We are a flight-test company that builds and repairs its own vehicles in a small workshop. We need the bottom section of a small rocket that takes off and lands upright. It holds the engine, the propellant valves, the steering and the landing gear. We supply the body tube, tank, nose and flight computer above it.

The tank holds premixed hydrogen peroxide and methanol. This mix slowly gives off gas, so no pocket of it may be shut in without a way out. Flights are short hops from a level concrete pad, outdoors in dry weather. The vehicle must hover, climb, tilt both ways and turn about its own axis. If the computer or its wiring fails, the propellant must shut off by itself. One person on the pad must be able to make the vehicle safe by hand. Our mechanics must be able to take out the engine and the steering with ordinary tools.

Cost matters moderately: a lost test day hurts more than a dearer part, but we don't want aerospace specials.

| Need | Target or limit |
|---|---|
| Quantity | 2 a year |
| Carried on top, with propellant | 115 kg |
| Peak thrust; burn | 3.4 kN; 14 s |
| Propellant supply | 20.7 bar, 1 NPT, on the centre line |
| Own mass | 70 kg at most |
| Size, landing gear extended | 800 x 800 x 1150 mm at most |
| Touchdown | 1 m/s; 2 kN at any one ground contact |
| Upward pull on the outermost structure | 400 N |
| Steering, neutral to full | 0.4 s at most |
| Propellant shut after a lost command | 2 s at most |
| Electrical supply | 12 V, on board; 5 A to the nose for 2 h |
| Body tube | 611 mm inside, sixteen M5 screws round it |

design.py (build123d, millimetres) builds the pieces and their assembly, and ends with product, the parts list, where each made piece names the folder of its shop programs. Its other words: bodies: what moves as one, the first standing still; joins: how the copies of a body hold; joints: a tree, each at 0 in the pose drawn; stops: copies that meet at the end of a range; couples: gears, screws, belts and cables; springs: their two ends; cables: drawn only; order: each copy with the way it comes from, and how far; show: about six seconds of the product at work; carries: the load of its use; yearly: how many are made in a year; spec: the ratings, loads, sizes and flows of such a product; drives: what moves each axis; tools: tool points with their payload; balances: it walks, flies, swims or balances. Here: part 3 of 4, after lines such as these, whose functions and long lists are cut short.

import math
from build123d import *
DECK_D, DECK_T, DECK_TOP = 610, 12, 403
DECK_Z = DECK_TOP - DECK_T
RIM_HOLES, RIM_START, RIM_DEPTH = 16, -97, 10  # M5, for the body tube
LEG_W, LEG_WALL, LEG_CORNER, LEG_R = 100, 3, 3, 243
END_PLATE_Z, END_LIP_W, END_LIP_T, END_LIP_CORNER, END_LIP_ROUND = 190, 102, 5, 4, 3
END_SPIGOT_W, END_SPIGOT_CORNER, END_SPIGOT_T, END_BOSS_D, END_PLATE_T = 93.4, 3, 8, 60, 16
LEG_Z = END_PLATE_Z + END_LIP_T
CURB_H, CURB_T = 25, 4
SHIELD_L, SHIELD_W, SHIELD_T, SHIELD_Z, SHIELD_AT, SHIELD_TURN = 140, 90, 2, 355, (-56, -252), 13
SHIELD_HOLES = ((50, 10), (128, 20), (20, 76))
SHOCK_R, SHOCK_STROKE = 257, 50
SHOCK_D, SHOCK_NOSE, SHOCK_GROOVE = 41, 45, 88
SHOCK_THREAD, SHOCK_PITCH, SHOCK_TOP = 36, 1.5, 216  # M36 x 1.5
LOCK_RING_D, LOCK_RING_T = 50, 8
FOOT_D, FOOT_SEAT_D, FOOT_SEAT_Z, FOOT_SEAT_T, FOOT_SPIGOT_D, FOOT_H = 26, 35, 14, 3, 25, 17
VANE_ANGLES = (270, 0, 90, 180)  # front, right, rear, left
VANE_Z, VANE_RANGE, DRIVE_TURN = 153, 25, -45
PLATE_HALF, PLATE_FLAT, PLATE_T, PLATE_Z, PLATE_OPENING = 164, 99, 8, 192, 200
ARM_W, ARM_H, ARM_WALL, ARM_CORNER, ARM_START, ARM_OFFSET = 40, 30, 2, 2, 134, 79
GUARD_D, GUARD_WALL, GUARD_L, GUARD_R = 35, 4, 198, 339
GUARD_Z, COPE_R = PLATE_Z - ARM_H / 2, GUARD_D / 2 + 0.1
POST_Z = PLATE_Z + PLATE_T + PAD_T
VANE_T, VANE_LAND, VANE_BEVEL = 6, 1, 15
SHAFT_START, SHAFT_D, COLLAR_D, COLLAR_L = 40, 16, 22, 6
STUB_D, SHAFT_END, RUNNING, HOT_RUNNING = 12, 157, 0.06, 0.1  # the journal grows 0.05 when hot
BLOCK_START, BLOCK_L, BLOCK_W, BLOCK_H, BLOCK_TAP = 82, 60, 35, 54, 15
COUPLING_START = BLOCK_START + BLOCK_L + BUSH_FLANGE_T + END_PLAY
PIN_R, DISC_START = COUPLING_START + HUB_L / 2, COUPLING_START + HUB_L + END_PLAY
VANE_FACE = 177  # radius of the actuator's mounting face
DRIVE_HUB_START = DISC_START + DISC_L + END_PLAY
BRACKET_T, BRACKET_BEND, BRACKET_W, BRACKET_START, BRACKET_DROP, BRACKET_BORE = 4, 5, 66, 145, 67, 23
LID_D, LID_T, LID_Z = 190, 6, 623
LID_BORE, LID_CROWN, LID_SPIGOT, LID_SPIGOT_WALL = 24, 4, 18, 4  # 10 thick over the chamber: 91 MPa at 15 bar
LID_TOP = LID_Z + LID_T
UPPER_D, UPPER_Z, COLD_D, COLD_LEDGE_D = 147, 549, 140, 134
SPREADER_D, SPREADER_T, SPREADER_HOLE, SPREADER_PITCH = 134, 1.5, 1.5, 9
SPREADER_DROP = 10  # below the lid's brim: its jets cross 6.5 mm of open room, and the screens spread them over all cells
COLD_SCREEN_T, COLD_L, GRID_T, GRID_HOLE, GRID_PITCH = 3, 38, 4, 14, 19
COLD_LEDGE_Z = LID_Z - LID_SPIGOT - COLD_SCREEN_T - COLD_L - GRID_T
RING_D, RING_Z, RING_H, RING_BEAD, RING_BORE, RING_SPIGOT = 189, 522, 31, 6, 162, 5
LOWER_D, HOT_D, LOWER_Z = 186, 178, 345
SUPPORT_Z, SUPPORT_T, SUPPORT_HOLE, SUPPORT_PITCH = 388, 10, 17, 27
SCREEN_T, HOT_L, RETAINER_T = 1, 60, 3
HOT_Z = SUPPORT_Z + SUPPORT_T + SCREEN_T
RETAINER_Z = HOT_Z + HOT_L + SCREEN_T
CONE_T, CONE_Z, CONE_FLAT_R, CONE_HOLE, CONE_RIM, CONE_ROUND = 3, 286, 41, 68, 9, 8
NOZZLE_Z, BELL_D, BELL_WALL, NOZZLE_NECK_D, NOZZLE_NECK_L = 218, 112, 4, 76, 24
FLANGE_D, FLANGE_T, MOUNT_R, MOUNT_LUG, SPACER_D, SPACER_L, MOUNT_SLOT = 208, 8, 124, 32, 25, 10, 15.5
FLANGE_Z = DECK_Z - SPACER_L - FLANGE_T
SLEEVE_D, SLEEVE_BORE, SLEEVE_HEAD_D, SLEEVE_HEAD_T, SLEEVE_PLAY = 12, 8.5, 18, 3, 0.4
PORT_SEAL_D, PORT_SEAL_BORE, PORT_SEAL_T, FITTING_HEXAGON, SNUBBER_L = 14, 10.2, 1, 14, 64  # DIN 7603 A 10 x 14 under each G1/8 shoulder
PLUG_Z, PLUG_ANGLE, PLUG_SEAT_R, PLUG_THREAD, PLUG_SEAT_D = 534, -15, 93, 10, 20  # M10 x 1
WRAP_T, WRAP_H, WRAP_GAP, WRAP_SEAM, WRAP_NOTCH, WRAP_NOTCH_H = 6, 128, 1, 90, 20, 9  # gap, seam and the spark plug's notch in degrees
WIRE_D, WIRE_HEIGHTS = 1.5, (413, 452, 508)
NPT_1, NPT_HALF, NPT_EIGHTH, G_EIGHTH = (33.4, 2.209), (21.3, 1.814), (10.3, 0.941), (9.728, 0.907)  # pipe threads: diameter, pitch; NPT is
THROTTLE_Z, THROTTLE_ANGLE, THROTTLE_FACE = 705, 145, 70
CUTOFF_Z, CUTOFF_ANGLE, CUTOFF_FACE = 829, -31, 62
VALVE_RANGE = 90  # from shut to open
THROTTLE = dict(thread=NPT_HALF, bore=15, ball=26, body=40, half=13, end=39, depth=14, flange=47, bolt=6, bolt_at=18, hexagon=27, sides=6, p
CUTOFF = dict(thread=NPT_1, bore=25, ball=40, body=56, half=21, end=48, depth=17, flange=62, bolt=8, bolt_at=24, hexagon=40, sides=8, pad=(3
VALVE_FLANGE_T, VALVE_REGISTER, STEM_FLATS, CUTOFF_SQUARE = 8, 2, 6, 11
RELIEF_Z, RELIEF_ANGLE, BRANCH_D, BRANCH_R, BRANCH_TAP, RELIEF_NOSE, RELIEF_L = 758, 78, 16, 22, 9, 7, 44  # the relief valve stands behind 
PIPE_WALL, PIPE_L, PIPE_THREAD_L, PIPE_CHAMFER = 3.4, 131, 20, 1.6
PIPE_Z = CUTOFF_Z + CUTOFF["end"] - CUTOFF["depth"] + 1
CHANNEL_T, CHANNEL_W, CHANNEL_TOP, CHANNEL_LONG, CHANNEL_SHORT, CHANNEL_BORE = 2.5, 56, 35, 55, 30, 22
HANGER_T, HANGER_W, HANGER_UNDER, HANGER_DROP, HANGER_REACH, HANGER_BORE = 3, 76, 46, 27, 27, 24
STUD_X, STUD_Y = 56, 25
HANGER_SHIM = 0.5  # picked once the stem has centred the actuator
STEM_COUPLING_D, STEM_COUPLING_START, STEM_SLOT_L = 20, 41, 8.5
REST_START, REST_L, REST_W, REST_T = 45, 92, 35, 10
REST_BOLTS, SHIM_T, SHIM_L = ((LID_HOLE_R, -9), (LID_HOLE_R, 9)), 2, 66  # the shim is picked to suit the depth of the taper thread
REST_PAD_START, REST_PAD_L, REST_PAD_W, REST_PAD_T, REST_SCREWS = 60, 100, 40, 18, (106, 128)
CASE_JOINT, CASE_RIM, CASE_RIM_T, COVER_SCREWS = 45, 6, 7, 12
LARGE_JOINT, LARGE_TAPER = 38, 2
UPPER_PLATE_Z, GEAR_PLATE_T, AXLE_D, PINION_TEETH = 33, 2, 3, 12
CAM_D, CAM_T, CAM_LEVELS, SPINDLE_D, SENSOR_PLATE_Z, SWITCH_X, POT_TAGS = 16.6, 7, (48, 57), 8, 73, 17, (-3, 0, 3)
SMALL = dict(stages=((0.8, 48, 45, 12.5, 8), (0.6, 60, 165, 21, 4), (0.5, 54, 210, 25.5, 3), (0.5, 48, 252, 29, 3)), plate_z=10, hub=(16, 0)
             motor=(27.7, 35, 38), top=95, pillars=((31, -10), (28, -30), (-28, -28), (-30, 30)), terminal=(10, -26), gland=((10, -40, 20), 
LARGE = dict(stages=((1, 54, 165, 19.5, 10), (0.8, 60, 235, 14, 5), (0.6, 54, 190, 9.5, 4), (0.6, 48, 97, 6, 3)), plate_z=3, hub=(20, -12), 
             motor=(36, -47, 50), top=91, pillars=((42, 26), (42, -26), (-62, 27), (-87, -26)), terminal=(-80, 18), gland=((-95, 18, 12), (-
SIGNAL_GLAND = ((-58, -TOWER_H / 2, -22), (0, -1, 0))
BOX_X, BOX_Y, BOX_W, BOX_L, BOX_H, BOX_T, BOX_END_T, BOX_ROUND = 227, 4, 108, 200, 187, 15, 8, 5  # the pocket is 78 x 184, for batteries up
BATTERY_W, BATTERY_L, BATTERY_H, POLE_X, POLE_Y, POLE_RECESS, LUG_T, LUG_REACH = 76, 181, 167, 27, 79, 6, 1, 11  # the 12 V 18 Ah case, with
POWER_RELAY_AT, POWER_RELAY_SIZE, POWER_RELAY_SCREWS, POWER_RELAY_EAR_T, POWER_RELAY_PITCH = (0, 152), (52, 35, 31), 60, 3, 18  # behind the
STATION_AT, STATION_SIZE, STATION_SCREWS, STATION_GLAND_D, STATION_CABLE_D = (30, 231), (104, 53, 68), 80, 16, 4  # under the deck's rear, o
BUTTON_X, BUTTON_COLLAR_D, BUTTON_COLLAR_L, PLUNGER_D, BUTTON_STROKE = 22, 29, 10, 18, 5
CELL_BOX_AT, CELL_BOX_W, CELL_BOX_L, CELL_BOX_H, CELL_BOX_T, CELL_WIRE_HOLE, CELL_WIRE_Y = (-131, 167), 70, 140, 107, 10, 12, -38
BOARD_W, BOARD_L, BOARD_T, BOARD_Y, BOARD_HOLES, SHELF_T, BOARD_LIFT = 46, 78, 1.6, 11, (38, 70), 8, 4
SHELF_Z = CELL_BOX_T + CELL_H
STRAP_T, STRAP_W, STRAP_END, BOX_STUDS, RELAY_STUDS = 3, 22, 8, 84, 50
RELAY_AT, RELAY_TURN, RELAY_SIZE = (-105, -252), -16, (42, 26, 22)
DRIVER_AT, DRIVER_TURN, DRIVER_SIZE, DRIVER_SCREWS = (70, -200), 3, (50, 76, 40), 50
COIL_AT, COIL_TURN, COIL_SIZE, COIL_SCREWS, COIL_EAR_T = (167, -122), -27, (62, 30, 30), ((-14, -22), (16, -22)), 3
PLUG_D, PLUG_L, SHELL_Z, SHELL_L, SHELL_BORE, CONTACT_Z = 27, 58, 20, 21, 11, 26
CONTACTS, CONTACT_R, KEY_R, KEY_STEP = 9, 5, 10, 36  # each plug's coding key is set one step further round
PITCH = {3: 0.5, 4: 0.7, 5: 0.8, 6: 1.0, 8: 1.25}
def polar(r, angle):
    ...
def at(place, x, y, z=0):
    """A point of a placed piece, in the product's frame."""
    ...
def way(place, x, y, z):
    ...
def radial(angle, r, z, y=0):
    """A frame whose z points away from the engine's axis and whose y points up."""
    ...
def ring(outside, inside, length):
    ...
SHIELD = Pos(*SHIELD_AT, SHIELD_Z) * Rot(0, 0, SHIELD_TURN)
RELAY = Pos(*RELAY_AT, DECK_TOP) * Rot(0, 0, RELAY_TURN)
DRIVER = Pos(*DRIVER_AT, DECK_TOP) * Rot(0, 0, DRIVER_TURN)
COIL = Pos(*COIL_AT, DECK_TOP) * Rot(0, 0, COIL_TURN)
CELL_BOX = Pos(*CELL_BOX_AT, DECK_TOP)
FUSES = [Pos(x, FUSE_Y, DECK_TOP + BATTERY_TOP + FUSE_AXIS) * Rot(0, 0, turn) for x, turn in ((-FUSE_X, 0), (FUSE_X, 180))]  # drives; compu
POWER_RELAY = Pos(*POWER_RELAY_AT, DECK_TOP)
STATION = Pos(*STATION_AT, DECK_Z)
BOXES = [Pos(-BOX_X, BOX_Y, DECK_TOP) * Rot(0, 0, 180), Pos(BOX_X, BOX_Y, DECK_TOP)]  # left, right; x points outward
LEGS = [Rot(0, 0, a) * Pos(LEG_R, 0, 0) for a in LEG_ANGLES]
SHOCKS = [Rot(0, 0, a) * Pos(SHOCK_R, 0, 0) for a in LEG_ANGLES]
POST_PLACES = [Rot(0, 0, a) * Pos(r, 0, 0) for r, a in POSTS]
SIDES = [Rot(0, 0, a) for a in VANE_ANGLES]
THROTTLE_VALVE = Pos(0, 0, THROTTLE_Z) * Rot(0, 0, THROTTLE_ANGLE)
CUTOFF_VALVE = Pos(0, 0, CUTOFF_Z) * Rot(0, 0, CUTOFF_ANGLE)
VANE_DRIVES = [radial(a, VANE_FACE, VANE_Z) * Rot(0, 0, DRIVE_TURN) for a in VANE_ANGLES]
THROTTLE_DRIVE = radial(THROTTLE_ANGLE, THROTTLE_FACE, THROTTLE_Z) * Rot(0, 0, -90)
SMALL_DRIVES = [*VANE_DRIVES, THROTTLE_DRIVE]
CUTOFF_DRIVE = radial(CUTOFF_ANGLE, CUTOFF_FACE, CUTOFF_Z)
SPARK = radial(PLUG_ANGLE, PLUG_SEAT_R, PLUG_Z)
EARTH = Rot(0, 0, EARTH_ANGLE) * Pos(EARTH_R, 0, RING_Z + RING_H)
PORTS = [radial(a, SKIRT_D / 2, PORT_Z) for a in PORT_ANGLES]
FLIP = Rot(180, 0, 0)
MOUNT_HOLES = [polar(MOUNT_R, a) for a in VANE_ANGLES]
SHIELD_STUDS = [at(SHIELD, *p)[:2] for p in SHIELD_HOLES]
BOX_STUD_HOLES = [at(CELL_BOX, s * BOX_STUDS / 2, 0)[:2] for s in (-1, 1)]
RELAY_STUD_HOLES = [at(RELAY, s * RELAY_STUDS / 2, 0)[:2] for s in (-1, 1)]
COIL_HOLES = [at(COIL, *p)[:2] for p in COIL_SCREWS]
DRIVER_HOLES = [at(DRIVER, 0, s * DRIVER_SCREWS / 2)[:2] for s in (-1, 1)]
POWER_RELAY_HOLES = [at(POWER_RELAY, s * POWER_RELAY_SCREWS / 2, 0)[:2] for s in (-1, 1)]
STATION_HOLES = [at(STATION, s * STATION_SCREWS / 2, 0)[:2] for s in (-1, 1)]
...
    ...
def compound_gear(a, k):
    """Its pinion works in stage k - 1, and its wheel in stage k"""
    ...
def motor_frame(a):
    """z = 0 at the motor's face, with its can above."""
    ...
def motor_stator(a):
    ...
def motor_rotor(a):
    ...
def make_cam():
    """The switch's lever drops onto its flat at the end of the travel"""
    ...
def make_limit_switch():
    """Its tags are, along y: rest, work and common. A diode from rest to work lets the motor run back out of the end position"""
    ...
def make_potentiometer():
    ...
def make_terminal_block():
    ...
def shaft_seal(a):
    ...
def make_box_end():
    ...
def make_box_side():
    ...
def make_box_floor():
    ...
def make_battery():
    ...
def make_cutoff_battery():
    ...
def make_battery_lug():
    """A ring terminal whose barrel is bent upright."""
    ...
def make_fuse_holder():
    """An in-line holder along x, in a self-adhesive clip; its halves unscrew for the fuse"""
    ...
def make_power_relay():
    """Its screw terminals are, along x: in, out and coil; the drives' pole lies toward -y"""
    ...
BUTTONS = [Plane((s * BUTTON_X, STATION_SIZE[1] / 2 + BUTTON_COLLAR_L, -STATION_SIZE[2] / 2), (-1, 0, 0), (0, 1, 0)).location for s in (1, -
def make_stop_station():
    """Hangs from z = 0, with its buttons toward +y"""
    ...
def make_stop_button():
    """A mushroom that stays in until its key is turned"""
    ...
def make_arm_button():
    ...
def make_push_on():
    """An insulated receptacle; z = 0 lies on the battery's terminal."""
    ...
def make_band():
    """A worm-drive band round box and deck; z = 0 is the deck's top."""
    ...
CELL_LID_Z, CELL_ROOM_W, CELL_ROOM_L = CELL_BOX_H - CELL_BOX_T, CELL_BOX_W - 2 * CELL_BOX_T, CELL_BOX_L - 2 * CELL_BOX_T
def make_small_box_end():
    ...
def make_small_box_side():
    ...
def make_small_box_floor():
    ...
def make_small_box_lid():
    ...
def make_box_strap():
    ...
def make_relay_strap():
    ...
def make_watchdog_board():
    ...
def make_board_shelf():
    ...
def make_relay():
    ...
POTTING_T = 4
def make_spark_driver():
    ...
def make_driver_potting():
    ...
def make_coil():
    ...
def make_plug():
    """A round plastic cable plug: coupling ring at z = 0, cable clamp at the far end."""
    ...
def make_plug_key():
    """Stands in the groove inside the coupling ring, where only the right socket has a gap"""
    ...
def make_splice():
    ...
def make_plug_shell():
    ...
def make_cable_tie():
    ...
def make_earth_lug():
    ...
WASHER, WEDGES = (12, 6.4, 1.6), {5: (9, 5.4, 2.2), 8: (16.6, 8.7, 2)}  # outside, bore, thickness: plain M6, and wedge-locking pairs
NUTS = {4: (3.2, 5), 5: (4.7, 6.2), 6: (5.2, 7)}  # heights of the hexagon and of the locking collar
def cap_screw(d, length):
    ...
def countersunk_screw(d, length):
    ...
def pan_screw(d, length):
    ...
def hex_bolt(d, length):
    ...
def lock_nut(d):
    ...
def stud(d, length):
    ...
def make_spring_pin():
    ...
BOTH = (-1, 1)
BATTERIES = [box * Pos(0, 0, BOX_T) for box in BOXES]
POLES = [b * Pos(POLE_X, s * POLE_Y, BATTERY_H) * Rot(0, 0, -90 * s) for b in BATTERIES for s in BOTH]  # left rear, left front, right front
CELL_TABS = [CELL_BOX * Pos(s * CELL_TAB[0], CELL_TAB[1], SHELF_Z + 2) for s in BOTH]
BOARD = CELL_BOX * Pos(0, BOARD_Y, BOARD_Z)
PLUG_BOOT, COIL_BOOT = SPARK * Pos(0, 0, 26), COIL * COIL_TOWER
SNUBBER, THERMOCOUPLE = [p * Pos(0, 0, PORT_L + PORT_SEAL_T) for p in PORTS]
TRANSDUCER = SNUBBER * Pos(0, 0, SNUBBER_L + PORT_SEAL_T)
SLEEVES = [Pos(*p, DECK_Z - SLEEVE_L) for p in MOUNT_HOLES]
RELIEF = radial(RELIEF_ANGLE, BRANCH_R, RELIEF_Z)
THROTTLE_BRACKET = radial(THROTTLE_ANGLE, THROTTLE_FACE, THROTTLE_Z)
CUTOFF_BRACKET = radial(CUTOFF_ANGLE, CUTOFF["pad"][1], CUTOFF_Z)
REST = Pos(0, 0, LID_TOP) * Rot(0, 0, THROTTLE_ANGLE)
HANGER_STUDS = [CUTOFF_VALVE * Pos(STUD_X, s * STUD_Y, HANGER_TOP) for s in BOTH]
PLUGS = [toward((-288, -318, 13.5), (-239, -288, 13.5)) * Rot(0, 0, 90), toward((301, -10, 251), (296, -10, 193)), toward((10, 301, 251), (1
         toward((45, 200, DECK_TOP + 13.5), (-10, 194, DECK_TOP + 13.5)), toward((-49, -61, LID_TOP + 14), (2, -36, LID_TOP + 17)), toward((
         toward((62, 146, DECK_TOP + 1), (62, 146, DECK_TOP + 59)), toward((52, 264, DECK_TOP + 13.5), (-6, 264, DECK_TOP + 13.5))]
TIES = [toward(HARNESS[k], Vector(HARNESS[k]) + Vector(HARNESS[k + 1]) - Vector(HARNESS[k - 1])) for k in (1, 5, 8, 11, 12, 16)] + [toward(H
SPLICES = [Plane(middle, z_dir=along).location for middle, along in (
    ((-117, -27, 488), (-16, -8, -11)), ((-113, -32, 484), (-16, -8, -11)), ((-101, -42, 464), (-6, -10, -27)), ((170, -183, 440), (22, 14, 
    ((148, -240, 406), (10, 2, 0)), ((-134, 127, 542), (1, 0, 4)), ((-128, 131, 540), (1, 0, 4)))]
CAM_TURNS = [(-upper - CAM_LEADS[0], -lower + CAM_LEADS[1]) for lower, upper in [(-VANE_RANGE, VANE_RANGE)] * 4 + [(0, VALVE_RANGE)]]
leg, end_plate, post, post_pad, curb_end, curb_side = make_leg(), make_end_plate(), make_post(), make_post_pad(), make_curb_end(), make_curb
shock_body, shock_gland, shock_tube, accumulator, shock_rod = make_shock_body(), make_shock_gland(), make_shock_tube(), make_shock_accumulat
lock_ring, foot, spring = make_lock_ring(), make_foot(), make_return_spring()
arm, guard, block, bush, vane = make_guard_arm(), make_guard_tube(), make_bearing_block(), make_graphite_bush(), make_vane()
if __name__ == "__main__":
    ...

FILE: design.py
    shaft, coupling, disc, drive_hub, pin, bracket = make_vane_shaft(), make_vane_coupling(), make_coupling_disc(), make_drive_hub(), make_spring_pin(), make_vane_bracket()
    sleeve, disc_spring, port_seal = make_mount_sleeve(), make_disc_spring(), ring(PORT_SEAL_D, PORT_SEAL_BORE, PORT_SEAL_T)
    screen, sensor_boss, wire_band, boot = make_screen(), make_sensor_boss(), make_wire_band(), make_boot()
    base, cover, cover_screw, dome, pointer, gland = make_actuator_base(), make_actuator_cover(), make_cover_screw(), make_dome(), make_pointer(), make_gland()
    frame, output, stator, rotor, seal = gear_frame(SMALL), output_shaft(SMALL), motor_stator(SMALL), motor_rotor(SMALL), shaft_seal(SMALL)
    gears, large_gears = [[compound_gear(a, k) for k in (1, 2, 3)] for a in (SMALL, LARGE)]
    cam, switch, potentiometer, terminals = make_cam(), make_limit_switch(), make_potentiometer(), make_terminal_block()
    throttle_end, throttle_bolt, throttle_seat = valve_end(THROTTLE), valve_bolt(THROTTLE), valve_seat(THROTTLE)
    cutoff_end, cutoff_bolt, cutoff_seat = valve_end(CUTOFF), valve_bolt(CUTOFF), valve_seat(CUTOFF)
    box_end, box_side, box_floor, band = make_box_end(), make_box_side(), make_box_floor(), make_band()
    battery, battery_lug, fuse_holder, push_on = make_battery(), make_battery_lug(), make_fuse_holder(), make_push_on()
    small_end, small_side, plug, shell, tie = make_small_box_end(), make_small_box_side(), make_plug(), make_plug_shell(), make_cable_tie()
    small_curb, plug_key, splice, hanger_shim = make_small_box_curb(), make_plug_key(), make_splice(), ring(12, 6.1, HANGER_SHIM)
    m8x35, m8x30, m6x10, m5x12, m5x20, m4x20, m4x12 = cap_screw(8, 35), cap_screw(8, 30), cap_screw(6, 10), cap_screw(5, 12), cap_screw(5, 20), cap_screw(4, 20), cap_screw(4, 12)
    sunk_screw, rest_bolt, bracket_bolt, m5_hex, pad_bolt, board_screw = countersunk_screw(6, 20), countersunk_screw(5, 16), hex_bolt(6, 25), hex_bolt(5, 10), hex_bolt(5, 8), pan_screw(3, 12)
    nut4, nut5, nut6, washer6, wedge5, wedge8 = lock_nut(4), lock_nut(5), lock_nut(6), ring(*WASHER), ring(*WEDGES[5]), ring(*WEDGES[8])
    hanger_stud, shield_stud, box_stud, relay_stud = stud(6, 28), stud(5, 55), stud(5, 145), stud(4, 76)
    engine_spacer, shield_spacer, board_spacer = ring(SPACER_D, SLEEVE_D + SLEEVE_PLAY, SPACER_L), ring(12, 5.3, DECK_Z - SHIELD_Z - SHIELD_T), ring(6, 3.2, BOARD_LIFT)
    UPRIGHT, ENDS = Rot(90, 0, 0), (Pos(), FLIP)

    assembly = Compound(children=[
        Pos(0, 0, DECK_Z) * make_deck(),  # Deck-1
        *[p * Pos(0, 0, LEG_Z) * leg for p in LEGS],  # Leg
        *[p * Pos(0, 0, END_PLATE_Z) * end_plate for p in LEGS],  # Leg end plate
        *[p * Pos(0, 0, POST_Z) * post for p in POST_PLACES],  # Post
        *[p * Pos(0, 0, PLATE_Z + PLATE_T) * post_pad for p in POST_PLACES],  # Post pad
        *[p * Pos(0, 0, PLATE_Z) * FLIP * wedge8 for p in POST_PLACES],  # Post washer
        *[p * Pos(0, 0, PLATE_Z - WEDGES[8][2]) * FLIP * m8x30 for p in POST_PLACES],  # Post screw
        *[box * Pos(0, s * (BOX_L + CURB_T) / 2) * curb_end for box in BOXES for s in BOTH],  # Curb end
        *[box * Pos(s * (BOX_W + CURB_T) / 2, 0) * Rot(0, 0, 90) * curb_side for box in BOXES for s in BOTH],  # Curb side
        *[CELL_BOX * Pos(0, s * ((CELL_ROOM_L - CURB_T) / 2 - 0.2)) * small_curb for s in BOTH],  # Small box curb
        radial(RIM_ANGLES[-2], DECK_D / 2, DECK_Z + DECK_T / 2) * pan_screw(5, 8),  # Rim screw-1
        SHIELD * make_heat_shield(),  # Heat shield-1
        *[SHIELD * Pos(*p, SHIELD_T) * shield_spacer for p in SHIELD_HOLES],  # Shield spacer
        *[Pos(*p, DECK_TOP - 57) * FLIP * shield_stud for p in SHIELD_STUDS],  # Shield stud
        *[SHIELD * Pos(*p) * FLIP * nut5 for p in SHIELD_HOLES],  # Shield nut
        *[p * shock_body for p in SHOCKS],  # Shock body
        *[p * shock_gland for p in SHOCKS],  # Shock gland
        *[p * shock_tube for p in SHOCKS],  # Shock metering tube
        *[p * Pos(0, 0, SHOCK_NOSE + 15) * accumulator for p in SHOCKS],  # Shock accumulator
        *[p * shock_rod for p in SHOCKS],  # Shock rod
        *[p * Pos(0, 0, SHOCK_SHOULDER) * lock_ring for p in SHOCKS],  # Lock ring
        *[p * Pos(0, 0, FOOT_SEAT_Z) * spring for p in SHOCKS],  # Return spring
        *[p * foot for p in SHOCKS],  # Foot
        Pos(0, 0, PLATE_Z) * make_vane_plate(),  # Vane plate-1
        *[side * Pos(ARM_START, s * ARM_OFFSET, GUARD_Z) * arm for side in SIDES for s in BOTH],  # Guard arm
        *[side * Pos(GUARD_R, GUARD_L / 2, GUARD_Z) * UPRIGHT * guard for side in SIDES],  # Guard tube
        *[radial(a, BLOCK_START, VANE_Z) * block for a in VANE_ANGLES],  # Bearing block
        *[radial(a, BLOCK_START, VANE_Z) * p * bush for a in VANE_ANGLES for p in (Pos(), Pos(0, 0, BLOCK_L) * FLIP)],  # Graphite bush
        *[Pos(*p, PLATE_Z + PLATE_T) * sunk_screw for p in BLOCK_HOLES],  # Block screw
        *[side * Pos(0, VANE_T / 2, VANE_Z) * UPRIGHT * vane for side in SIDES],  # Vane
        *[radial(a, SHAFT_START, VANE_Z) * shaft for a in VANE_ANGLES],  # Vane shaft
        *[p * Pos(0, 0, COUPLING_START - VANE_FACE) * coupling for p in VANE_DRIVES],  # Vane coupling
        *[p * Pos(0, 0, DISC_START - VANE_FACE) * disc for p in VANE_DRIVES],  # Coupling disc
        *[p * Pos(0, 0, DRIVE_HUB_START - VANE_FACE) * drive_hub for p in VANE_DRIVES],  # Drive hub
        *[p * Pos(0, 0, PIN_R - VANE_FACE) * Rot(0, 90, 0) * pin for p in VANE_DRIVES],  # Spring pin
        *[radial(a, VANE_FACE, VANE_Z) * bracket for a in VANE_ANGLES],  # Vane bracket
        *[p * Pos(*hole, -BRACKET_T) * FLIP * wedge5 for p in VANE_DRIVES for hole in F03_HOLES],  # Actuator washer
        *[p * Pos(*hole, -BRACKET_T - WEDGES[5][2]) * FLIP * m5x12 for p in VANE_DRIVES for hole in F03_HOLES],  # Actuator screw
        *[Pos(*p, PLATE_Z - BRACKET_T) * FLIP * bracket_bolt for p in BRACKET_HOLES],  # Bracket bolt
        *[Pos(*p, PLATE_Z + PLATE_T) * washer6 for p in BRACKET_HOLES],  # Bracket washer
        *[Pos(*p, PLATE_Z + PLATE_T + WASHER[2]) * nut6 for p in BRACKET_HOLES],  # Bracket nut
        *[p * base for p in SMALL_DRIVES],  # Actuator base
        *[p * cover for p in SMALL_DRIVES],  # Actuator cover
        *[p * Pos(*hole, CASE_JOINT + CASE_RIM_T) * cover_screw for p in SMALL_DRIVES for hole in SMALL["screws"]],  # Actuator cover screw
        *[p * Pos(0, 0, SMALL["top"]) * dome for p in SMALL_DRIVES],  # Actuator dome
        *[p * Pos(0, 0, SMALL["top"]) * Rot(0, 0, 45) * pointer for p in SMALL_DRIVES],  # Actuator pointer
        *[p * gland_place(SMALL["gland"]) * gland for p in SMALL_DRIVES],  # Actuator gland
        *[p * seal for p in SMALL_DRIVES],  # Actuator seal
        *[p * frame for p in SMALL_DRIVES],  # Actuator gear frame
        *[p * output for p in SMALL_DRIVES],  # Actuator output
        *[p * Pos(*axles(SMALL)[1]) * gears[0] for p in SMALL_DRIVES],  # Actuator third gear
        *[p * Pos(*axles(SMALL)[2]) * gears[1] for p in SMALL_DRIVES],  # Actuator second gear
        *[p * Pos(*axles(SMALL)[3]) * gears[2] for p in SMALL_DRIVES],  # Actuator first gear
        *[p * motor_frame(SMALL) * stator for p in SMALL_DRIVES],  # Actuator motor
        *[p * motor_frame(SMALL) * rotor for p in SMALL_DRIVES],  # Actuator rotor
        *[p * Pos(0, 0, z) * Rot(0, 0, turn) * cam for p, turns in zip(SMALL_DRIVES, CAM_TURNS) for z, turn in zip(CAM_LEVELS, turns)],  # Actuator cam
        *[p * Pos(0, 0, z) * switch for p in SMALL_DRIVES for z in CAM_LEVELS],  # Actuator limit switch
        *[p * Pos(0, 0, SENSOR_PLATE_Z + GEAR_PLATE_T) * potentiometer for p in SMALL_DRIVES],  # Actuator potentiometer
        *[p * Pos(*SMALL["terminal"], SMALL["plate_z"] + GEAR_PLATE_T) * terminals for p in SMALL_DRIVES],  # Actuator terminal block
        CUTOFF_DRIVE * make_cutoff_actuator_base(),  # Large actuator base-1
        CUTOFF_DRIVE * make_cutoff_actuator_cover(),  # Large actuator cover-1
        *[CUTOFF_DRIVE * Pos(*hole, LARGE_JOINT + CASE_RIM_T) * cover_screw for hole in LARGE["screws"]],  # Large actuator cover screw
        CUTOFF_DRIVE * Pos(0, 0, LARGE["top"]) * dome,  # Large actuator dome-1
        CUTOFF_DRIVE * Pos(0, 0, LARGE["top"]) * pointer,  # Large actuator pointer-1
        *[CUTOFF_DRIVE * gland_place(spot) * gland for spot in (LARGE["gland"], SIGNAL_GLAND)],  # Large actuator gland
        CUTOFF_DRIVE * Pos(0, 0, LARGE["hub"][1]) * shaft_seal(LARGE),  # Large actuator seal-1
        CUTOFF_DRIVE * gear_frame(LARGE),  # Large actuator gear frame-1
        CUTOFF_DRIVE * output_shaft(LARGE),  # Large actuator output-1
        CUTOFF_DRIVE * Pos(*axles(LARGE)[1]) * large_gears[0],  # Large actuator third gear-1
        CUTOFF_DRIVE * Pos(*axles(LARGE)[2]) * large_gears[1],  # Large actuator second gear-1
        CUTOFF_DRIVE * Pos(*axles(LARGE)[3]) * large_gears[2],  # Large actuator first gear-1

        CUTOFF_DRIVE * motor_frame(LARGE) * motor_stator(LARGE),  # Large actuator motor-1
        CUTOFF_DRIVE * motor_frame(LARGE) * motor_rotor(LARGE),  # Large actuator rotor-1
        *[CUTOFF_DRIVE * Pos(0, 0, z) * Rot(0, 0, turn) * cam for z, turn in zip(CAM_LEVELS, CAM_TURNS[-1])],  # Large actuator cam
        *[CUTOFF_DRIVE * Pos(0, 0, z) * switch for z in CAM_LEVELS],  # Large actuator limit switch
        CUTOFF_DRIVE * Pos(0, 0, SENSOR_PLATE_Z + GEAR_PLATE_T) * Rot(0, 0, -90) * potentiometer,  # Large actuator potentiometer-1
        CUTOFF_DRIVE * Pos(*LARGE["terminal"], LARGE["plate_z"] + GEAR_PLATE_T) * Rot(0, 0, 90) * terminals,  # Large actuator terminal block-1
        Pos(0, 0, LID_Z) * make_lid(),  # Engine lid-1
        Pos(0, 0, LID_TOP) * make_inlet_boss(),  # Inlet boss-1
        Pos(0, 0, LID_Z - SPREADER_DROP - SPREADER_T) * make_spreading_plate(),  # Spreading plate-1
        Pos(0, 0, LID_Z - LID_SPIGOT - COLD_SCREEN_T) * make_cold_screen(),  # Cold screen-1
        Pos(0, 0, UPPER_Z) * make_upper_chamber(),  # Upper chamber-1
        Pos(0, 0, COLD_LEDGE_Z + GRID_T) * make_cold_pack(),  # Cold pack-1
        Pos(0, 0, COLD_LEDGE_Z) * make_cold_support(),  # Cold support-1
        Pos(0, 0, HOLDER_Z) * make_flameholder(),  # Flameholder-1
        Pos(0, 0, RING_Z) * Rot(0, 0, PLUG_ANGLE) * make_step_ring(),  # Step ring-1
        Pos(0, 0, LOWER_Z) * make_lower_chamber(),  # Lower chamber-1
        Pos(0, 0, RETAINER_Z + RETAINER_T) * make_pack_ring(),  # Pack ring-1
        Pos(0, 0, RETAINER_Z) * make_retainer(),  # Retainer-1
        *[Pos(0, 0, z) * screen for z in (HOT_Z - SCREEN_T, HOT_Z + HOT_L)],  # Screen
        Pos(0, 0, HOT_Z) * make_hot_pack(),  # Hot pack-1
        Pos(0, 0, SUPPORT_Z) * make_hot_support(),  # Hot support-1
        Pos(0, 0, CONE_Z + CONE_T) * make_cone(),  # Cone-1
        Pos(0, 0, NOZZLE_Z) * make_nozzle(),  # Nozzle-1
        Pos(0, 0, FLANGE_Z) * make_mount_flange(),  # Mount flange-1
        *[Pos(*p, FLANGE_Z + FLANGE_T) * engine_spacer for p in MOUNT_HOLES],  # Engine spacer
        *[p * disc_spring for p in SLEEVES],  # Disc spring
        *[p * sleeve for p in SLEEVES],  # Mount sleeve
        *[p * Pos(0, 0, -SLEEVE_HEAD_T) * FLIP * wedge8 for p in SLEEVES],  # Engine washer
        *[p * Pos(0, 0, -SLEEVE_HEAD_T - WEDGES[8][2]) * FLIP * m8x35 for p in SLEEVES],  # Engine screw
        *[p * sensor_boss for p in PORTS],  # Sensor boss
        *[p * Pos(0, 0, -PORT_SEAL_T) * port_seal for p in (SNUBBER, TRANSDUCER, THERMOCOUPLE)],  # Port seal
        SNUBBER * make_snubber(),  # Snubber-1
        TRANSDUCER * make_transducer(),  # Pressure transducer-1
        THERMOCOUPLE * make_thermocouple(),  # Thermocouple-1
        Pos(0, 0, DECK_TOP) * Rot(0, 0, WRAP_SEAM) * make_heat_wrap(),  # Heat wrap-1
        *[Pos(0, 0, z) * Rot(0, 0, turn) * wire_band for z, turn in zip(WIRE_HEIGHTS, (-20, 80, -70))],  # Wire band
        SPARK * make_spark_plug(),  # Spark plug-1
        SPARK * make_plug_insulator(),  # Spark plug insulator-1
        *[p * boot for p in (PLUG_BOOT, COIL_BOOT)],  # Boot
        EARTH * make_earth_lug(),  # Earth lug-1
        EARTH * Pos(0, 0, 0.8) * pan_screw(4, 6),  # Earth screw-1
        THROTTLE_VALVE * valve_body(THROTTLE),  # Throttle body-1
        *[THROTTLE_VALVE * p * throttle_end for p in ENDS],  # Throttle end
        *[THROTTLE_VALVE * p * throttle_bolt for p in GridLocations(2 * THROTTLE["bolt_at"], 2 * THROTTLE["bolt_at"], 2, 2)],  # Throttle tie bolt
        *[THROTTLE_VALVE * p * throttle_seat for p in ENDS],  # Throttle seat
        THROTTLE_VALVE * valve_ball(THROTTLE),  # Throttle ball-1
        THROTTLE_VALVE * valve_stem(THROTTLE, (THROTTLE["stem"], STEM_FLATS)),  # Throttle stem-1
        radial(THROTTLE_ANGLE, THROTTLE["pad"][1] - 8, THROTTLE_Z) * valve_packing(THROTTLE),  # Throttle packing-1
        radial(THROTTLE_ANGLE, STEM_COUPLING_START, THROTTLE_Z) * make_stem_coupling(),  # Stem coupling-1
        THROTTLE_BRACKET * make_throttle_bracket(),  # Throttle bracket-1
        *[THROTTLE_BRACKET * Pos(*hole, -CHANNEL_T) * FLIP * m5_hex for hole in F03_HOLES],  # Channel bolt
        *[THROTTLE_BRACKET * Pos(*hole, CHANNEL_T - CHANNEL_SPAN) * pad_bolt for hole in F03_HOLES[:2]],  # Pad bolt
        REST * make_actuator_rest(),  # Actuator rest-1
        *[REST * Pos(*p, REST_T) * rest_bolt for p in REST_BOLTS],  # Rest bolt
        REST * Pos(0, 0, REST_T) * make_rest_shim(),  # Rest shim-1
        REST * Pos(0, 0, REST_T + SHIM_T) * make_rest_pad(),  # Rest pad-1
        *[REST * Pos(x, 0, REST_T + SHIM_T + REST_PAD_T - REST_SINK_L) * m5x20 for x in REST_SCREWS],  # Rest screw
        Pos(0, 0, NIPPLE_Z) * Rot(0, 0, RELIEF_ANGLE) * make_reducing_nipple(),  # Reducing nipple-1
        RELIEF * make_relief_valve(),  # Relief valve-1
        CUTOFF_VALVE * valve_body(CUTOFF),  # Cut-off body-1
        *[CUTOFF_VALVE * p * cutoff_end for p in ENDS],  # Cut-off end
        *[CUTOFF_VALVE * p * cutoff_bolt for p in GridLocations(2 * CUTOFF["bolt_at"], 2 * CUTOFF["bolt_at"], 2, 2)],  # Cut-off tie bolt
        *[CUTOFF_VALVE * p * cutoff_seat for p in ENDS],  # Cut-off seat
        CUTOFF_VALVE * valve_ball(CUTOFF),  # Cut-off ball-1
        CUTOFF_VALVE * valve_stem(CUTOFF, (CUTOFF_SQUARE - RUNNING,) * 2),  # Cut-off stem-1
        radial(CUTOFF_ANGLE, CUTOFF["pad"][1] - 8, CUTOFF_Z) * valve_packing(CUTOFF),  # Cut-off packing-1
        CUTOFF_BRACKET * make_cutoff_bracket(),  # Cut-off bracket-1
        *[CUTOFF_BRACKET * Pos(*hole, HANGER_T) * m6x10 for hole in F05_HOLES],  # Pad screw
        *[p * Pos(0, 0, -HANGER_T - HANGER_SHIM) * hanger_shim for p in HANGER_STUDS],  # Hanger shim
        *[p * Pos(0, 0, 15) * hanger_stud for p in HANGER_STUDS],  # Hanger stud
        *[p * washer6 for p in HANGER_STUDS],  # Hanger washer
        *[p * Pos(0, 0, WASHER[2]) * nut6 for p in HANGER_STUDS],  # Hanger nut
        Pos(0, 0, PIPE_Z) * make_inlet_pipe(),  # Inlet pipe-1
        Pos(0, 0, CUTOFF_Z + CUTOFF["end"]) * make_thread_tape(),  # Thread tape-1
        Pos(0, 0, PIPE_Z + PIPE_L) * make_inlet_cap(),  # Inlet cap-1
        *[box * Rot(0, 0, turn) * Pos(0, BOX_L / 2) * UPRIGHT * box_end for box in BOXES for turn in (0, 180)],  # Box end
        *[box * Rot(0, 0, turn) * Pos(0, BOX_W / 2) * UPRIGHT * box_side for box in BOXES for turn in (90, 270)],  # Box side
        *[box * box_floor for box in BOXES],  # Box floor
        *[p * battery for p in BATTERIES],  # Battery
        *[box * band for box in BOXES],  # Band
        *[p * battery_lug for p in POLES],  # Battery lug
        *[p * Pos(0, 0, LUG_T) * wedge5 for p in POLES],  # Pole washer
        *[p * Pos(0, 0, LUG_T + WEDGES[5][2]) * m5_hex for p in POLES],  # Pole bolt
        FUSES[0] * fuse_holder,  # Drive fuse-1
        FUSES[1] * fuse_holder,  # Computer fuse-1
        POWER_RELAY * make_power_relay(),  # Power relay-1
        *[Pos(*p, DECK_TOP + POWER_RELAY_EAR_T) * m4x12 for p in POWER_RELAY_HOLES],  # Power relay screw
        STATION * make_stop_station(),  # Stop station-1
        STATION * BUTTONS[0] * make_stop_button(),  # Stop button-1
        STATION * BUTTONS[1] * make_arm_button(),  # Arm button-1
        *[Pos(*p, DECK_TOP) * m4x20 for p in STATION_HOLES],  # Station screw
        *[p * push_on for p in CELL_TABS],  # Push-on
        *[CELL_BOX * Rot(0, 0, turn) * Pos(0, CELL_BOX_L / 2, CELL_BOX_H / 2) * UPRIGHT * small_end for turn in (0, 180)],  # Small box end
        *[CELL_BOX * Rot(0, 0, turn) * Pos(0, CELL_BOX_W / 2, CELL_BOX_H / 2) * UPRIGHT * small_side for turn in (90, 270)],  # Small box side
        CELL_BOX * make_small_box_floor(),  # Small box floor-1
        CELL_BOX * Pos(0, 0, CELL_LID_Z) * make_small_box_lid(),  # Small box lid-1
        CELL_BOX * Pos(0, 0, CELL_BOX_T) * make_cutoff_battery(),  # Cut-off battery-1
        CELL_BOX * Pos(0, BOARD_Y, SHELF_Z) * make_board_shelf(),  # Board shelf-1
        *[BOARD * Pos(*p, -BOARD_LIFT) * board_spacer for p in BOARD_SCREWS],  # Board spacer
        BOARD * make_watchdog_board(),  # Watchdog board-1
        *[BOARD * Pos(*p, BOARD_T) * board_screw for p in BOARD_SCREWS],  # Board screw
        CELL_BOX * Pos(0, 0, CELL_BOX_H) * make_box_strap(),  # Box strap-1
        *[Pos(*p, DECK_Z + 145) * box_stud for p in BOX_STUD_HOLES],  # Box stud
        *[Pos(*p, DECK_TOP + CELL_BOX_H + STRAP_T) * nut5 for p in BOX_STUD_HOLES],  # Box nut
        RELAY * make_relay(),  # Ignition relay-1
        RELAY * Pos(0, 0, RELAY_SIZE[2]) * make_relay_strap(),  # Relay strap-1
        *[Pos(*p, DECK_Z + 76) * relay_stud for p in RELAY_STUD_HOLES],  # Relay stud
        *[Pos(*p, DECK_TOP + RELAY_SIZE[2] + STRAP_T) * nut4 for p in RELAY_STUD_HOLES],  # Relay nut
        DRIVER * make_spark_driver(),  # Spark driver-1
        DRIVER * Pos(0, 0, DRIVER_SIZE[2] - POTTING_T) * make_driver_potting(),  # Spark driver potting-1
        *[Pos(*p, DECK_Z) * FLIP * m4x20 for p in DRIVER_HOLES],  # Driver screw
        COIL * make_coil(),  # Ignition coil-1
        *[Pos(*p, DECK_TOP + COIL_EAR_T) * m4x12 for p in COIL_HOLES],  # Coil screw
        *[p * plug for p in PLUGS],  # Plug
        *[p * Rot(0, 0, k * KEY_STEP) * plug_key for k, p in enumerate(PLUGS, 1)],  # Plug key
        *[PLUGS[k] * Pos(0, 0, SHELL_Z) * shell for k in (0, 5, 8)],  # Green plug shell
        *[PLUGS[k] * Pos(0, 0, SHELL_Z) * shell for k in (1, 4, 7)],  # Blue plug shell
        *[PLUGS[k] * Pos(0, 0, SHELL_Z) * shell for k in (2, 3, 6)],  # Yellow plug shell
        *[p * Pos(0, 0, -2.4) * tie for p in TIES],  # Cable tie
        *[p * splice for p in SPLICES],  # Butt splice
    ])


# ---------------------------------------------------------------- the product
AL, BENT_AL, SS = "aluminium 6061-T6", "aluminium 5052-H32", "stainless steel 316"
MILL_FINISH, BRIGHT, TINTED, BURNT = "aluminium", "stainless steel", "#8a6428 stainless steel", "#4f4030 stainless steel"
FOAM, BLACK = "#ece4cc foam", "#1c1c1c plastic"
WRAP_STOCK, BOX_STOCK = "ceramic fibre felt, non-combustible, 1260 C", "rigid ceramic fibre board, non-combustible"
SMALL_UNIT = "quarter-turn actuator 12 V DC, 14 N m, spur gearbox 360:1, limit switches and potentiometer, ISO 5211 F03"
LARGE_UNIT = "quarter-turn actuator 12 V DC, 25 N m, spur gearbox 405:1, limit switches and potentiometer"
THROTTLE_UNIT = "three-piece stainless ball valve 1/2 NPT, 69 bar, PTFE seats, ball vented upstream, cleaned for peroxide, ISO 5211 F03 pad"
CUTOFF_UNIT = "three-piece stainless ball valve 1 NPT, 69 bar, PTFE seats, ball vented upstream, cleaned for peroxide, ISO 5211 F05 pad"
SHOCK_UNIT = "industrial hydraulic shock absorber M36 x 1.5, 50 mm stroke, 300 N m a stroke"
CONNECTOR_UNIT = "round plastic cable plug, 9 contacts of 13 A, with backshell, cable clamp and a coding key that sets in nine places"
STATION_UNIT = "two-button control station IP65: key-release emergency stop switch with two break contacts, and a push button with one make contact, 12 V 6 A"
PLUG_UNIT, DRIVER_UNIT = "spark plug M10 x 1, 12.7 mm reach, with captive gasket", "potted spark driver 12 V 3 A"


def thread(male, size, start, end):
    d, pitch = size if isinstance(size, tuple) else (size, PITCH[size])
    return {"male": male, "d": d, "pitch": pitch, "from": list(start), "to": list(end)}


def axial(male, size, start, end):
    return thread(male, size, (0, 0, start), (0, 0, end))


def made(name, material, finish, **more):
    return {name: {"folder": name.lower().replace(" ", "_").replace("-", ""), "material": material, "finish": finish, **more}}


def bought(name, what, material, finish, grams, **more):
    return {name: {"bought": what, "material": material, "finish": finish, "grams": grams, **more}}


def actuator_pieces(prefix, unit, scale, threads):
    parts = (("base", "PP-GF30", BLACK, 105 * scale), ("cover", "PP-GF30", BLACK, 85 * scale), ("cover screw", "stainless steel 304", BRIGHT, 0.6), ("dome", "PC", "clear", 5), ("pointer", "ABS", "#c0281e plastic", 7),
             ("gland", "PA6", BLACK, 4), ("seal", "rubber FKM", "black rubber", 2), ("gear frame", "aluminium 5052-H32", "aluminium", 75 * scale), ("output", "stainless steel 303", BRIGHT, 120 * scale),
             ("third gear", "sintered steel", "steel", 30 * scale), ("second gear", "sintered steel", "steel", 13 * scale), ("first gear", "acetal (POM)", "white plastic", 2 * scale),
             ("motor", "steel DC01", "zinc steel", 48 * scale), ("rotor", "copper", "copper", 27 * scale), ("cam", "zinc", "zinc", 7), ("limit switch", "PBT-GF30", "#d8d8d0 plastic", 2),
             ("potentiometer", "PBT-GF30", "#24509a plastic", 5), ("terminal block", "PA6", "#3c8a48 plastic", 4))
    pieces = {name: piece for part, *rest in parts for name, piece in bought(f"{prefix} {part}", unit, *rest).items()}
    pieces[f"{prefix} base"]["threads"] = threads
    return pieces


def valve_pieces(prefix, unit, v, scale):
    pad = [thread(False, v["pad_screw"], (v["pad"][1], *polar(v["circle"] / 2, a)), (v["pad"][0], *polar(v["circle"] / 2, a))) for a in (45, 135, 225, 315)]
    return {**bought(f"{prefix} body", unit, SS, BRIGHT, 200 * scale, threads=pad), **bought(f"{prefix} end", unit, SS, BRIGHT, 140 * scale, threads=[axial(False, v["thread"], v["end"], v["end"] - v["depth"])]),
            **bought(f"{prefix} tie bolt", unit, "stainless steel 304", BRIGHT, 16 * scale), **bought(f"{prefix} seat", unit, "PTFE", "white plastic", 3 * scale), **bought(f"{prefix} ball", unit, SS, "chrome", 38 * scale),
            **bought(f"{prefix} stem", unit, SS, BRIGHT, 22 * scale), **bought(f"{prefix} packing", unit, "rubber FKM", "black rubber", 2 * scale)}


PIECES = {
    **made("Deck", AL, MILL_FINISH, threads=[*[thread(False, d, (*p, 0), (*p, DECK_T)) for d, holes in DECK_THREADS.items() for p in holes],
                                             *[thread(False, 5, (*polar(DECK_D / 2, a), DECK_T / 2), (*polar(DECK_D / 2 - RIM_DEPTH, a), DECK_T / 2)) for a in RIM_ANGLES]]),
    **made("Leg", AL, MILL_FINISH), **made("Post", AL, MILL_FINISH), **made("Post pad", AL, MILL_FINISH),
    **made("Leg end plate", AL, MILL_FINISH, threads=[thread(False, (SHOCK_THREAD, SHOCK_PITCH), (SHOCK_R - LEG_R, 0, 0), (SHOCK_R - LEG_R, 0, END_PLATE_T))]),
    **made("Curb end", AL, MILL_FINISH), **made("Curb side", AL, MILL_FINISH), **made("Small box curb", AL, MILL_FINISH), **made("Heat shield", BENT_AL, MILL_FINISH),
    **made("Foot", "stainless steel 304", BRIGHT), **made("Return spring", "spring steel", "blackened steel"),
    **made("Vane plate", AL, MILL_FINISH), **made("Guard arm", AL, MILL_FINISH), **made("Guard tube", AL, MILL_FINISH), **made("Bearing block", AL, MILL_FINISH),
    **made("Vane", SS, BURNT), **made("Vane shaft", SS, TINTED), **made("Vane coupling", SS, BRIGHT), **made("Vane bracket", BENT_AL, "#242424 paint"),
    **made("Coupling disc", "phosphor bronze", "bronze"), **made("Drive hub", SS, BRIGHT), **made("Pack ring", SS, BURNT), **made("Mount sleeve", SS, BRIGHT),
    **made("Engine lid", SS, "#a89880 stainless steel"), **made("Inlet boss", SS, BURNT), **made("Spreading plate", SS, BRIGHT), **made("Upper chamber", SS, TINTED),
    **made("Cold support", SS, BRIGHT), **made("Flameholder", SS, BURNT), **made("Step ring", SS, BURNT), **made("Lower chamber", SS, TINTED), **made("Retainer", SS, BURNT),
    **made("Hot support", SS, BURNT), **made("Cone", SS, TINTED), **made("Nozzle", SS, TINTED), **made("Mount flange", SS, BRIGHT), **made("Sensor boss", SS, BRIGHT),
    **made("Heat wrap", "felt", "#f2ece0 felt"),
    **made("Inlet pipe", SS, BRIGHT), **made("Stem coupling", SS, BRIGHT), **made("Throttle bracket", "stainless steel 304", BRIGHT), **made("Cut-off bracket", "stainless steel 304", BRIGHT),
    **made("Actuator rest", SS, BURNT), **made("Rest shim", "stainless steel 304", BRIGHT), **made("Rest pad", "phenolic laminate", BLACK),
    **made("Box end", "foam", FOAM), **made("Box side", "foam", FOAM), **made("Box floor", "foam", FOAM),
    **made("Small box end", "foam", FOAM), **made("Small box side", "foam", FOAM), **made("Small box floor", "foam", FOAM), **made("Small box lid", "foam", FOAM),
    **made("Box strap", BENT_AL, MILL_FINISH), **made("Relay strap", BENT_AL, MILL_FINISH), **made("Board shelf", "phenolic laminate", "#6a3a1c plastic"), **made("Watchdog board", "FR4", "green plastic"),
    **actuator_pieces("Actuator", SMALL_UNIT, 1, [thread(False, 5, (*p, 0), (*p, 8.5)) for p in F03_HOLES]),
    **actuator_pieces("Large actuator", LARGE_UNIT, 2, [thread(False, 6, (s * STUD_Y, HANGER_UNDER, STUD_X - CUTOFF_FACE), (s * STUD_Y, HANGER_UNDER - 11, STUD_X - CUTOFF_FACE)) for s in BOTH]),
    **valve_pieces("Throttle", THROTTLE_UNIT, THROTTLE, 1), **valve_pieces("Cut-off", CUTOFF_UNIT, CUTOFF, 2.2),
    **bought("Shock body", SHOCK_UNIT, "steel C45", "#1c4fa8 paint", 640, threads=[axial(True, (SHOCK_THREAD, SHOCK_PITCH), SHOCK_SHOULDER, SHOCK_TOP)]),
    **bought("Shock gland", SHOCK_UNIT, "aluminium 6061-T6", "blackened steel", 65), **bought("Shock metering tube", SHOCK_UNIT, "alloy steel 42CrMo4", "steel", 85), **bought("Shock accumulator", SHOCK_UNIT, "foam", "#d8c060 foam", 3),
    **bought("Shock rod", SHOCK_UNIT, "hardened shaft steel", "chrome", 175, threads=[axial(True, 8, FOOT_H, 4)]),
    **bought("Lock ring", "slotted lock ring M36 x 1.5", "steel C45", "blackened steel", 55, threads=[axial(False, (SHOCK_THREAD, SHOCK_PITCH), 0, LOCK_RING_T)]),
    **bought("Graphite bush", "flanged carbon-graphite plain bush 16 x 22 x 16", "graphite", "#303030 plastic", 6),
    **bought("Spring pin", "slotted spring pin ISO 8752 4 x 20, stainless", "stainless spring steel 301", BRIGHT, 1.2),
    **bought("Cold pack", "platinum-coated catalyst monolith 140 x 38", "stainless steel 430", "#70706c steel", 350), **bought("Hot pack", "platinum-coated ceramic catalyst rings, 1 kg", "ceramic", "#55524c plastic", 950),
    **bought("Screen", "woven stainless mesh disc 178", SS, BRIGHT, 45), **bought("Cold screen", "woven stainless mesh discs 140, six of 0.5", SS, BRIGHT, 75),
    **bought("Disc spring", "stainless disc spring DIN 2093 B25, 25 x 12.2 x 0.9, 1.6 free", "stainless spring steel 301", BRIGHT, 2.6), **bought("Hanger shim", "stainless shim ring DIN 988 6 x 12 x 0.5", "stainless steel 304", BRIGHT, 0.3),
    **bought("Port seal", "soft nickel sealing ring DIN 7603 A 10 x 14 x 1", "nickel silver", "nickel", 0.6),
    **bought("Engine spacer", "ceramic spacer 25 x 12.4 x 10", "ceramic", "white plastic", 13), **bought("Shield spacer", "ceramic spacer 12 x 5.3 x 34", "ceramic", "white plastic", 9), **bought("Board spacer", "nylon spacer 6 x 3.2 x 4", "PA6", "white plastic", 0.1),
    **bought("Snubber", "porous stainless pressure snubber 7 um on a stand-off tube, G1/8", SS, BRIGHT, 45, threads=[axial(True, G_EIGHTH, 0, -8), axial(False, G_EIGHTH, SNUBBER_L, SNUBBER_L - 10)]),
    **bought("Pressure transducer", "pressure transducer 0 to 20 bar, 12 V, G1/8", SS, BRIGHT, 85, threads=[axial(True, G_EIGHTH, 0, -8)]),
    **bought("Thermocouple", "type K thermocouple probe 3.2 x 125 with compression fitting G1/8", SS, BRIGHT, 40, threads=[axial(True, G_EIGHTH, 0, -8)]),
    **bought("Wire band", "stainless locking wire 1.5 mm", "stainless steel 304", BURNT, 9, flexible=True),
    **bought("Spark plug", PLUG_UNIT, "steel C45", "nickel", 26, threads=[axial(True, (PLUG_THREAD, 1), 0, -12.7)]), **bought("Spark plug insulator", PLUG_UNIT, "ceramic", "white plastic", 12),
    **bought("Boot", "silicone elbow boot with terminal, for an 8 mm ignition lead", "silicone", "#77736c rubber", 10),
    **bought("Earth lug", "insulated earth lug, 4.3 mm eye", "copper", "#2850b0 plastic", 1),
    **bought("Reducing nipple", "stainless hexagon reducing nipple 1 x 1/2 NPT with 1/8 NPT gauge port", SS, BRIGHT, 200,
             threads=[axial(True, NPT_HALF, 0, 15), axial(True, NPT_1, NIPPLE_L, NIPPLE_HEX_Z + NIPPLE_HEX_T), thread(False, NPT_EIGHTH, (BRANCH_R, 0, RELIEF_Z - NIPPLE_Z), (BRANCH_R - BRANCH_TAP, 0, RELIEF_Z - NIPPLE_Z))]),
    **bought("Relief valve", "stainless in-line relief valve 1/8 NPT to 5 mm tube, set at 31 bar, cleaned for peroxide", SS, BRIGHT, 45, threads=[axial(True, NPT_EIGHTH, 0, -RELIEF_NOSE)]),
    **bought("Thread tape", "PTFE thread seal tape 12 mm", "PTFE", "white plastic", 0.5, flexible=True), **bought("Inlet cap", "push-on pipe cap 1 NPT", "LDPE", "#2a78d0 plastic", 5, flexible=True),
    **bought("Battery", "sealed lead-acid battery 12 V 18 Ah, 181 x 76 x 167, M5 poles", "ABS", "#33474f plastic", 5000,
             threads=[thread(False, 5, (POLE_X, s * POLE_Y, BATTERY_H), (POLE_X, s * POLE_Y, BATTERY_H - 9)) for s in BOTH]),
    **bought("Drive fuse", "in-line fuse holder in a self-adhesive clip, with 20 A fuse", "PA6", BLACK, 8), **bought("Computer fuse", "in-line fuse holder in a self-adhesive clip, with 10 A fuse", "PA6", BLACK, 8),
    **bought("Power relay", "two-pole power relay, 12 V coil with diode, 30 A make contacts, screw terminals, flange mount", "PBT-GF30", BLACK, 86),
    **bought("Stop station", STATION_UNIT, "PC", "#e6c820 plastic", 190, threads=[thread(False, 4, (s * STATION_SCREWS / 2, 0, 0), (s * STATION_SCREWS / 2, 0, -10)) for s in BOTH]),
    **bought("Stop button", STATION_UNIT, "PA6", "#c0281e plastic", 25), **bought("Arm button", STATION_UNIT, "PA6", "#2c8a40 plastic", 6),
    **bought("Cut-off battery", "sealed lead-acid battery 12 V 1.3 Ah", "ABS", "#33474f plastic", 570),
    **bought("Band", "stainless worm-drive band clamp 12 x 650", "stainless steel 304", BRIGHT, 55, flexible=True),
    **bought("Battery lug", "upright insulated battery lug, 5.3 mm eye, 4-6 mm2", "copper", "#d8c428 plastic", 2), **bought("Push-on", "insulated push-on receptacle 4.8 mm", "brass C260", "#c0281e plastic", 1),
    **bought("Ignition relay", "potted solid-state relay 12 V 10 A with leads", "PBT-GF30", BLACK, 45),
    **bought("Spark driver", DRIVER_UNIT, "PBT-GF30", BLACK, 210, threads=[thread(False, 4, (0, s * DRIVER_SCREWS / 2, 0), (0, s * DRIVER_SCREWS / 2, 10)) for s in BOTH]),
    **bought("Spark driver potting", DRIVER_UNIT, "resin", "#a8281c plastic", 15), **bought("Ignition coil", "ignition coil 12 V 25 kV", "PBT-GF30", BLACK, 230),
    **bought("Plug", CONNECTOR_UNIT, "PA6-GF30", BLACK, 20), **bought("Green plug shell", CONNECTOR_UNIT, "PA6-GF30", "#14573c plastic", 5),
    **bought("Blue plug shell", CONNECTOR_UNIT, "PA6-GF30", "#1c2f8c plastic", 5), **bought("Yellow plug shell", CONNECTOR_UNIT, "PA6-GF30", "#e6d020 plastic", 5),

    **bought("Plug key", CONNECTOR_UNIT, "PA6", "white plastic", 0.1), **bought("Butt splice", "insulated crimp butt splice 0.5-1.5 mm2", "copper", "#e2606c plastic", 0.6),
    **bought("Cable tie", "cable tie 4.8 x 200, nylon, 220 N", "PA6", "#2c86ac plastic", 0.5, flexible=True),
    **{name: {"bought": f"wedge-locking washer pair M{d}, stainless", "material": SS, "finish": BRIGHT, "grams": grams}
       for name, d, grams in (("Post washer", 8, 2.2), ("Engine washer", 8, 2.2), ("Actuator washer", 5, 0.6), ("Pole washer", 5, 0.6))},
    **{name: {"bought": f"all-metal lock nut M{d}, stainless", "material": "stainless steel 304", "finish": BRIGHT, "grams": grams, "threads": [axial(False, d, 0, NUTS[d][1])]}
       for name, d, grams in (("Shield nut", 5, 1.5), ("Bracket nut", 6, 2.8))},  # near the jet, where nylon would melt
    # Screws, studs and feet that have neither a wedge washer nor a lock nut are set in heat-proof thread glue, which has no join here
    **{name: {"bought": size, "material": "stainless steel 304", "finish": BRIGHT} for name, size in (
        ("Pole bolt", "ISO4017 M5x10"), ("Rest bolt", "ISO10642 M5x16"), ("Post screw", "ISO4762 M8x30"), ("Engine screw", "ISO4762 M8x35"), ("Shield stud", "ROD M5x55"), ("Block screw", "ISO10642 M6x20"),
        ("Actuator screw", "ISO4762 M5x12"), ("Bracket bolt", "ISO4017 M6x25"), ("Bracket washer", "ISO7089 M6"), ("Earth screw", "ISO7045 M4x6"), ("Channel bolt", "ISO4017 M5x10"),
        ("Pad bolt", "ISO4017 M5x8"), ("Rest screw", "ISO4762 M5x20"), ("Pad screw", "ISO4762 M6x10"), ("Hanger stud", "ROD M6x28"), ("Hanger washer", "ISO7089 M6"), ("Hanger nut", "ISO7040 M6"),
        ("Board screw", "ISO7045 M3x12"), ("Box stud", "ROD M5x145"), ("Box nut", "ISO7040 M5"), ("Relay stud", "ROD M4x76"), ("Relay nut", "ISO10511 M4"), ("Driver screw", "ISO4762 M4x20"), ("Coil screw", "ISO4762 M4x12"),
        ("Power relay screw", "ISO4762 M4x12"), ("Station screw", "ISO4762 M4x20"), ("Rim screw", "ISO7045 M5x8"))},
}


def copies(name, count, first=1):
    return [f"{name}-{k}" for k in range(first, first + count)]


def nth(name, each, k):
    """The copies that belong to the k-th of several like groups."""
    return copies(name, each, (k - 1) * each + 1)


def put(names, start=(0, 0, 1), travel=40, **more):
    return {"put": [names] if isinstance(names, str) else names, "from": list(start), "travel": travel, **more}


def first(*names):
    return {"put": list(names)}


def group(name, *steps):
    return {"group": name, "steps": list(steps)}


def outward(angle, sign=1):
    return (*polar(sign, angle), 0)


def actuator(prefix, k):
    counts = {"cover screw": COVER_SCREWS, "cam": 2, "limit switch": 2, "gland": 2 if prefix.startswith("Large") else 1}
    return [c for name, piece in PIECES.items() if name.startswith(prefix) and piece.get("bought") in (SMALL_UNIT, LARGE_UNIT) for c in nth(name, counts.get(name[len(prefix) + 1 :], 1), k)]


def valve(prefix):
    return [c for part, count in (("body", 1), ("end", 2), ("tie bolt", 4), ("seat", 2), ("ball", 1), ("stem", 1), ("packing", 1)) for c in copies(f"{prefix} {part}", count)]


VANES, FOUR, BELOW = ["front vane", "right vane", "rear vane", "left vane"], (1, 2, 3, 4), (0, 0, -1)
BODIES, JOINTS, COUPLES, DRIVES, STOPS, SPRINGS = {"foot 1": []}, [], [], [], [], []


def driven(name, prefix, k, a, place, carried, limits, rated, peak, speed):
    """An axis with its actuator's output, three gears and rotor. Gear friction holds it, so it has no brake."""
    axis, driver, driving = way(place, 0, 0, 1), name, f"{prefix} output-{k}"
    BODIES[name] = [*carried, driving, f"{prefix} pointer-{k}", *nth(f"{prefix} cam", 2, k)]
    JOINTS.append({"name": name, "type": "hinge", "on": "frame", "moves": name, "at": at(place, 0, 0), "axis": axis, "range": limits})
    for part, axle, stage in zip(("third gear", "second gear", "first gear", "rotor"), axles(a)[1:], a["stages"]):
        follower, copy = f"{name} {part}", f"{prefix} {part}-{k}"
        BODIES[follower] = [copy]
        JOINTS.append({"name": follower, "type": "hinge", "on": "frame", "moves": follower, "at": at(place, *axle, stage[3]), "axis": axis})
        COUPLES.append({"follows": follower, "drive": driver, "ratio": -stage[1] / PINION_TEETH, "between": [copy, driving], "unit": True})
        driver, driving = follower, copy
    DRIVES.append({"joint": name, "by": [f"{prefix} motor-{k}", f"{prefix} rotor-{k}"], "rated": rated, "peak": peak, "speed": speed, "brake": False})


# The small motor gives 21 mN m rated and 60 stalled, the large one 38 and 95; four spur stages pass two thirds of it.
for k, name, place in zip(FOUR, VANES, VANE_DRIVES):
    driven(name, "Actuator", k, SMALL, place, [f"{part}-{k}" for part in ("Vane", "Vane shaft", "Vane coupling", "Spring pin", "Coupling disc", "Drive hub")], [-VANE_RANGE, VANE_RANGE], 5, 14, 90)
driven("throttle", "Actuator", 5, SMALL, THROTTLE_DRIVE, ["Throttle ball-1", "Throttle stem-1", "Stem coupling-1"], [0, VALVE_RANGE], 5, 14, 90)
driven("cut-off", "Large actuator", 1, LARGE, CUTOFF_DRIVE, ["Cut-off ball-1", "Cut-off stem-1"], [0, VALVE_RANGE], 10, 25, 75)
for k, place in zip(FOUR, SHOCKS):
    name, foot_body = f"shock {k}", f"foot {k}"
    BODIES[foot_body] = [f"Shock rod-{k}", f"Foot-{k}"]
    slide = {"on": foot_body, "moves": "frame", "axis": [0, 0, 1]} if k == 1 else {"on": "frame", "moves": foot_body, "axis": [0, 0, -1], "after": {"shock 1": SHOCK_STROKE}}
    JOINTS.insert(k - 1, {"name": name, "type": "slide", **slide, "at": at(place, 0, 0, GLAND_TOP), "range": [0, SHOCK_STROKE], "holds_by": "load"})
    STOPS += [{"joint": name, "at": 0, "between": [f"Shock rod-{k}", f"Shock body-{k}"]}, {"joint": name, "at": SHOCK_STROKE, "between": [f"Shock rod-{k}", f"Shock gland-{k}"]}]
    SPRINGS.append({"copy": f"Return spring-{k}", "from": [foot_body, at(place, 0, 0, FOOT_SEAT_Z)], "to": ["frame", at(place, 0, 0, SHOCK_NOSE)]})
for name, copy, place, holder in (("stop button", "Stop button-1", BUTTONS[0], ["Stop button-1", "Stop station-1"]), ("arm button", "Arm button-1", BUTTONS[1], "hand")):
    BODIES[name] = [copy]
    JOINTS.append({"name": name, "type": "slide", "on": "frame", "moves": name, "at": at(STATION * place, 0, 0), "axis": [0, -1, 0], "range": [0, BUTTON_STROKE], "holds_by": holder})
    STOPS += [{"joint": name, "at": end, "between": [copy, "Stop station-1"]} for end in (0, BUTTON_STROKE)]

ENGINE_SEAMS = [("Sensor boss-1", "Lower chamber-1"), ("Sensor boss-2", "Lower chamber-1"), ("Mount flange-1", "Lower chamber-1"), ("Cone-1", "Lower chamber-1"), ("Nozzle-1", "Cone-1"),
                ("Pack ring-1", "Lower chamber-1"), ("Cold support-1", "Upper chamber-1"), ("Step ring-1", "Lower chamber-1"), ("Upper chamber-1", "Step ring-1"), ("Inlet boss-1", "Engine lid-1"), ("Spreading plate-1", "Engine lid-1"),
                ("Engine lid-1", "Upper chamber-1")]
HOT_STACK = ("Lower chamber-1", "Hot support-1", "Screen-1", "Hot pack-1", "Screen-2", "Retainer-1")
SHELLS = dict(zip((1, 6, 9, 2, 5, 8, 3, 4, 7), [c for colour in ("Green", "Blue", "Yellow") for c in copies(f"{colour} plug shell", 3)]))
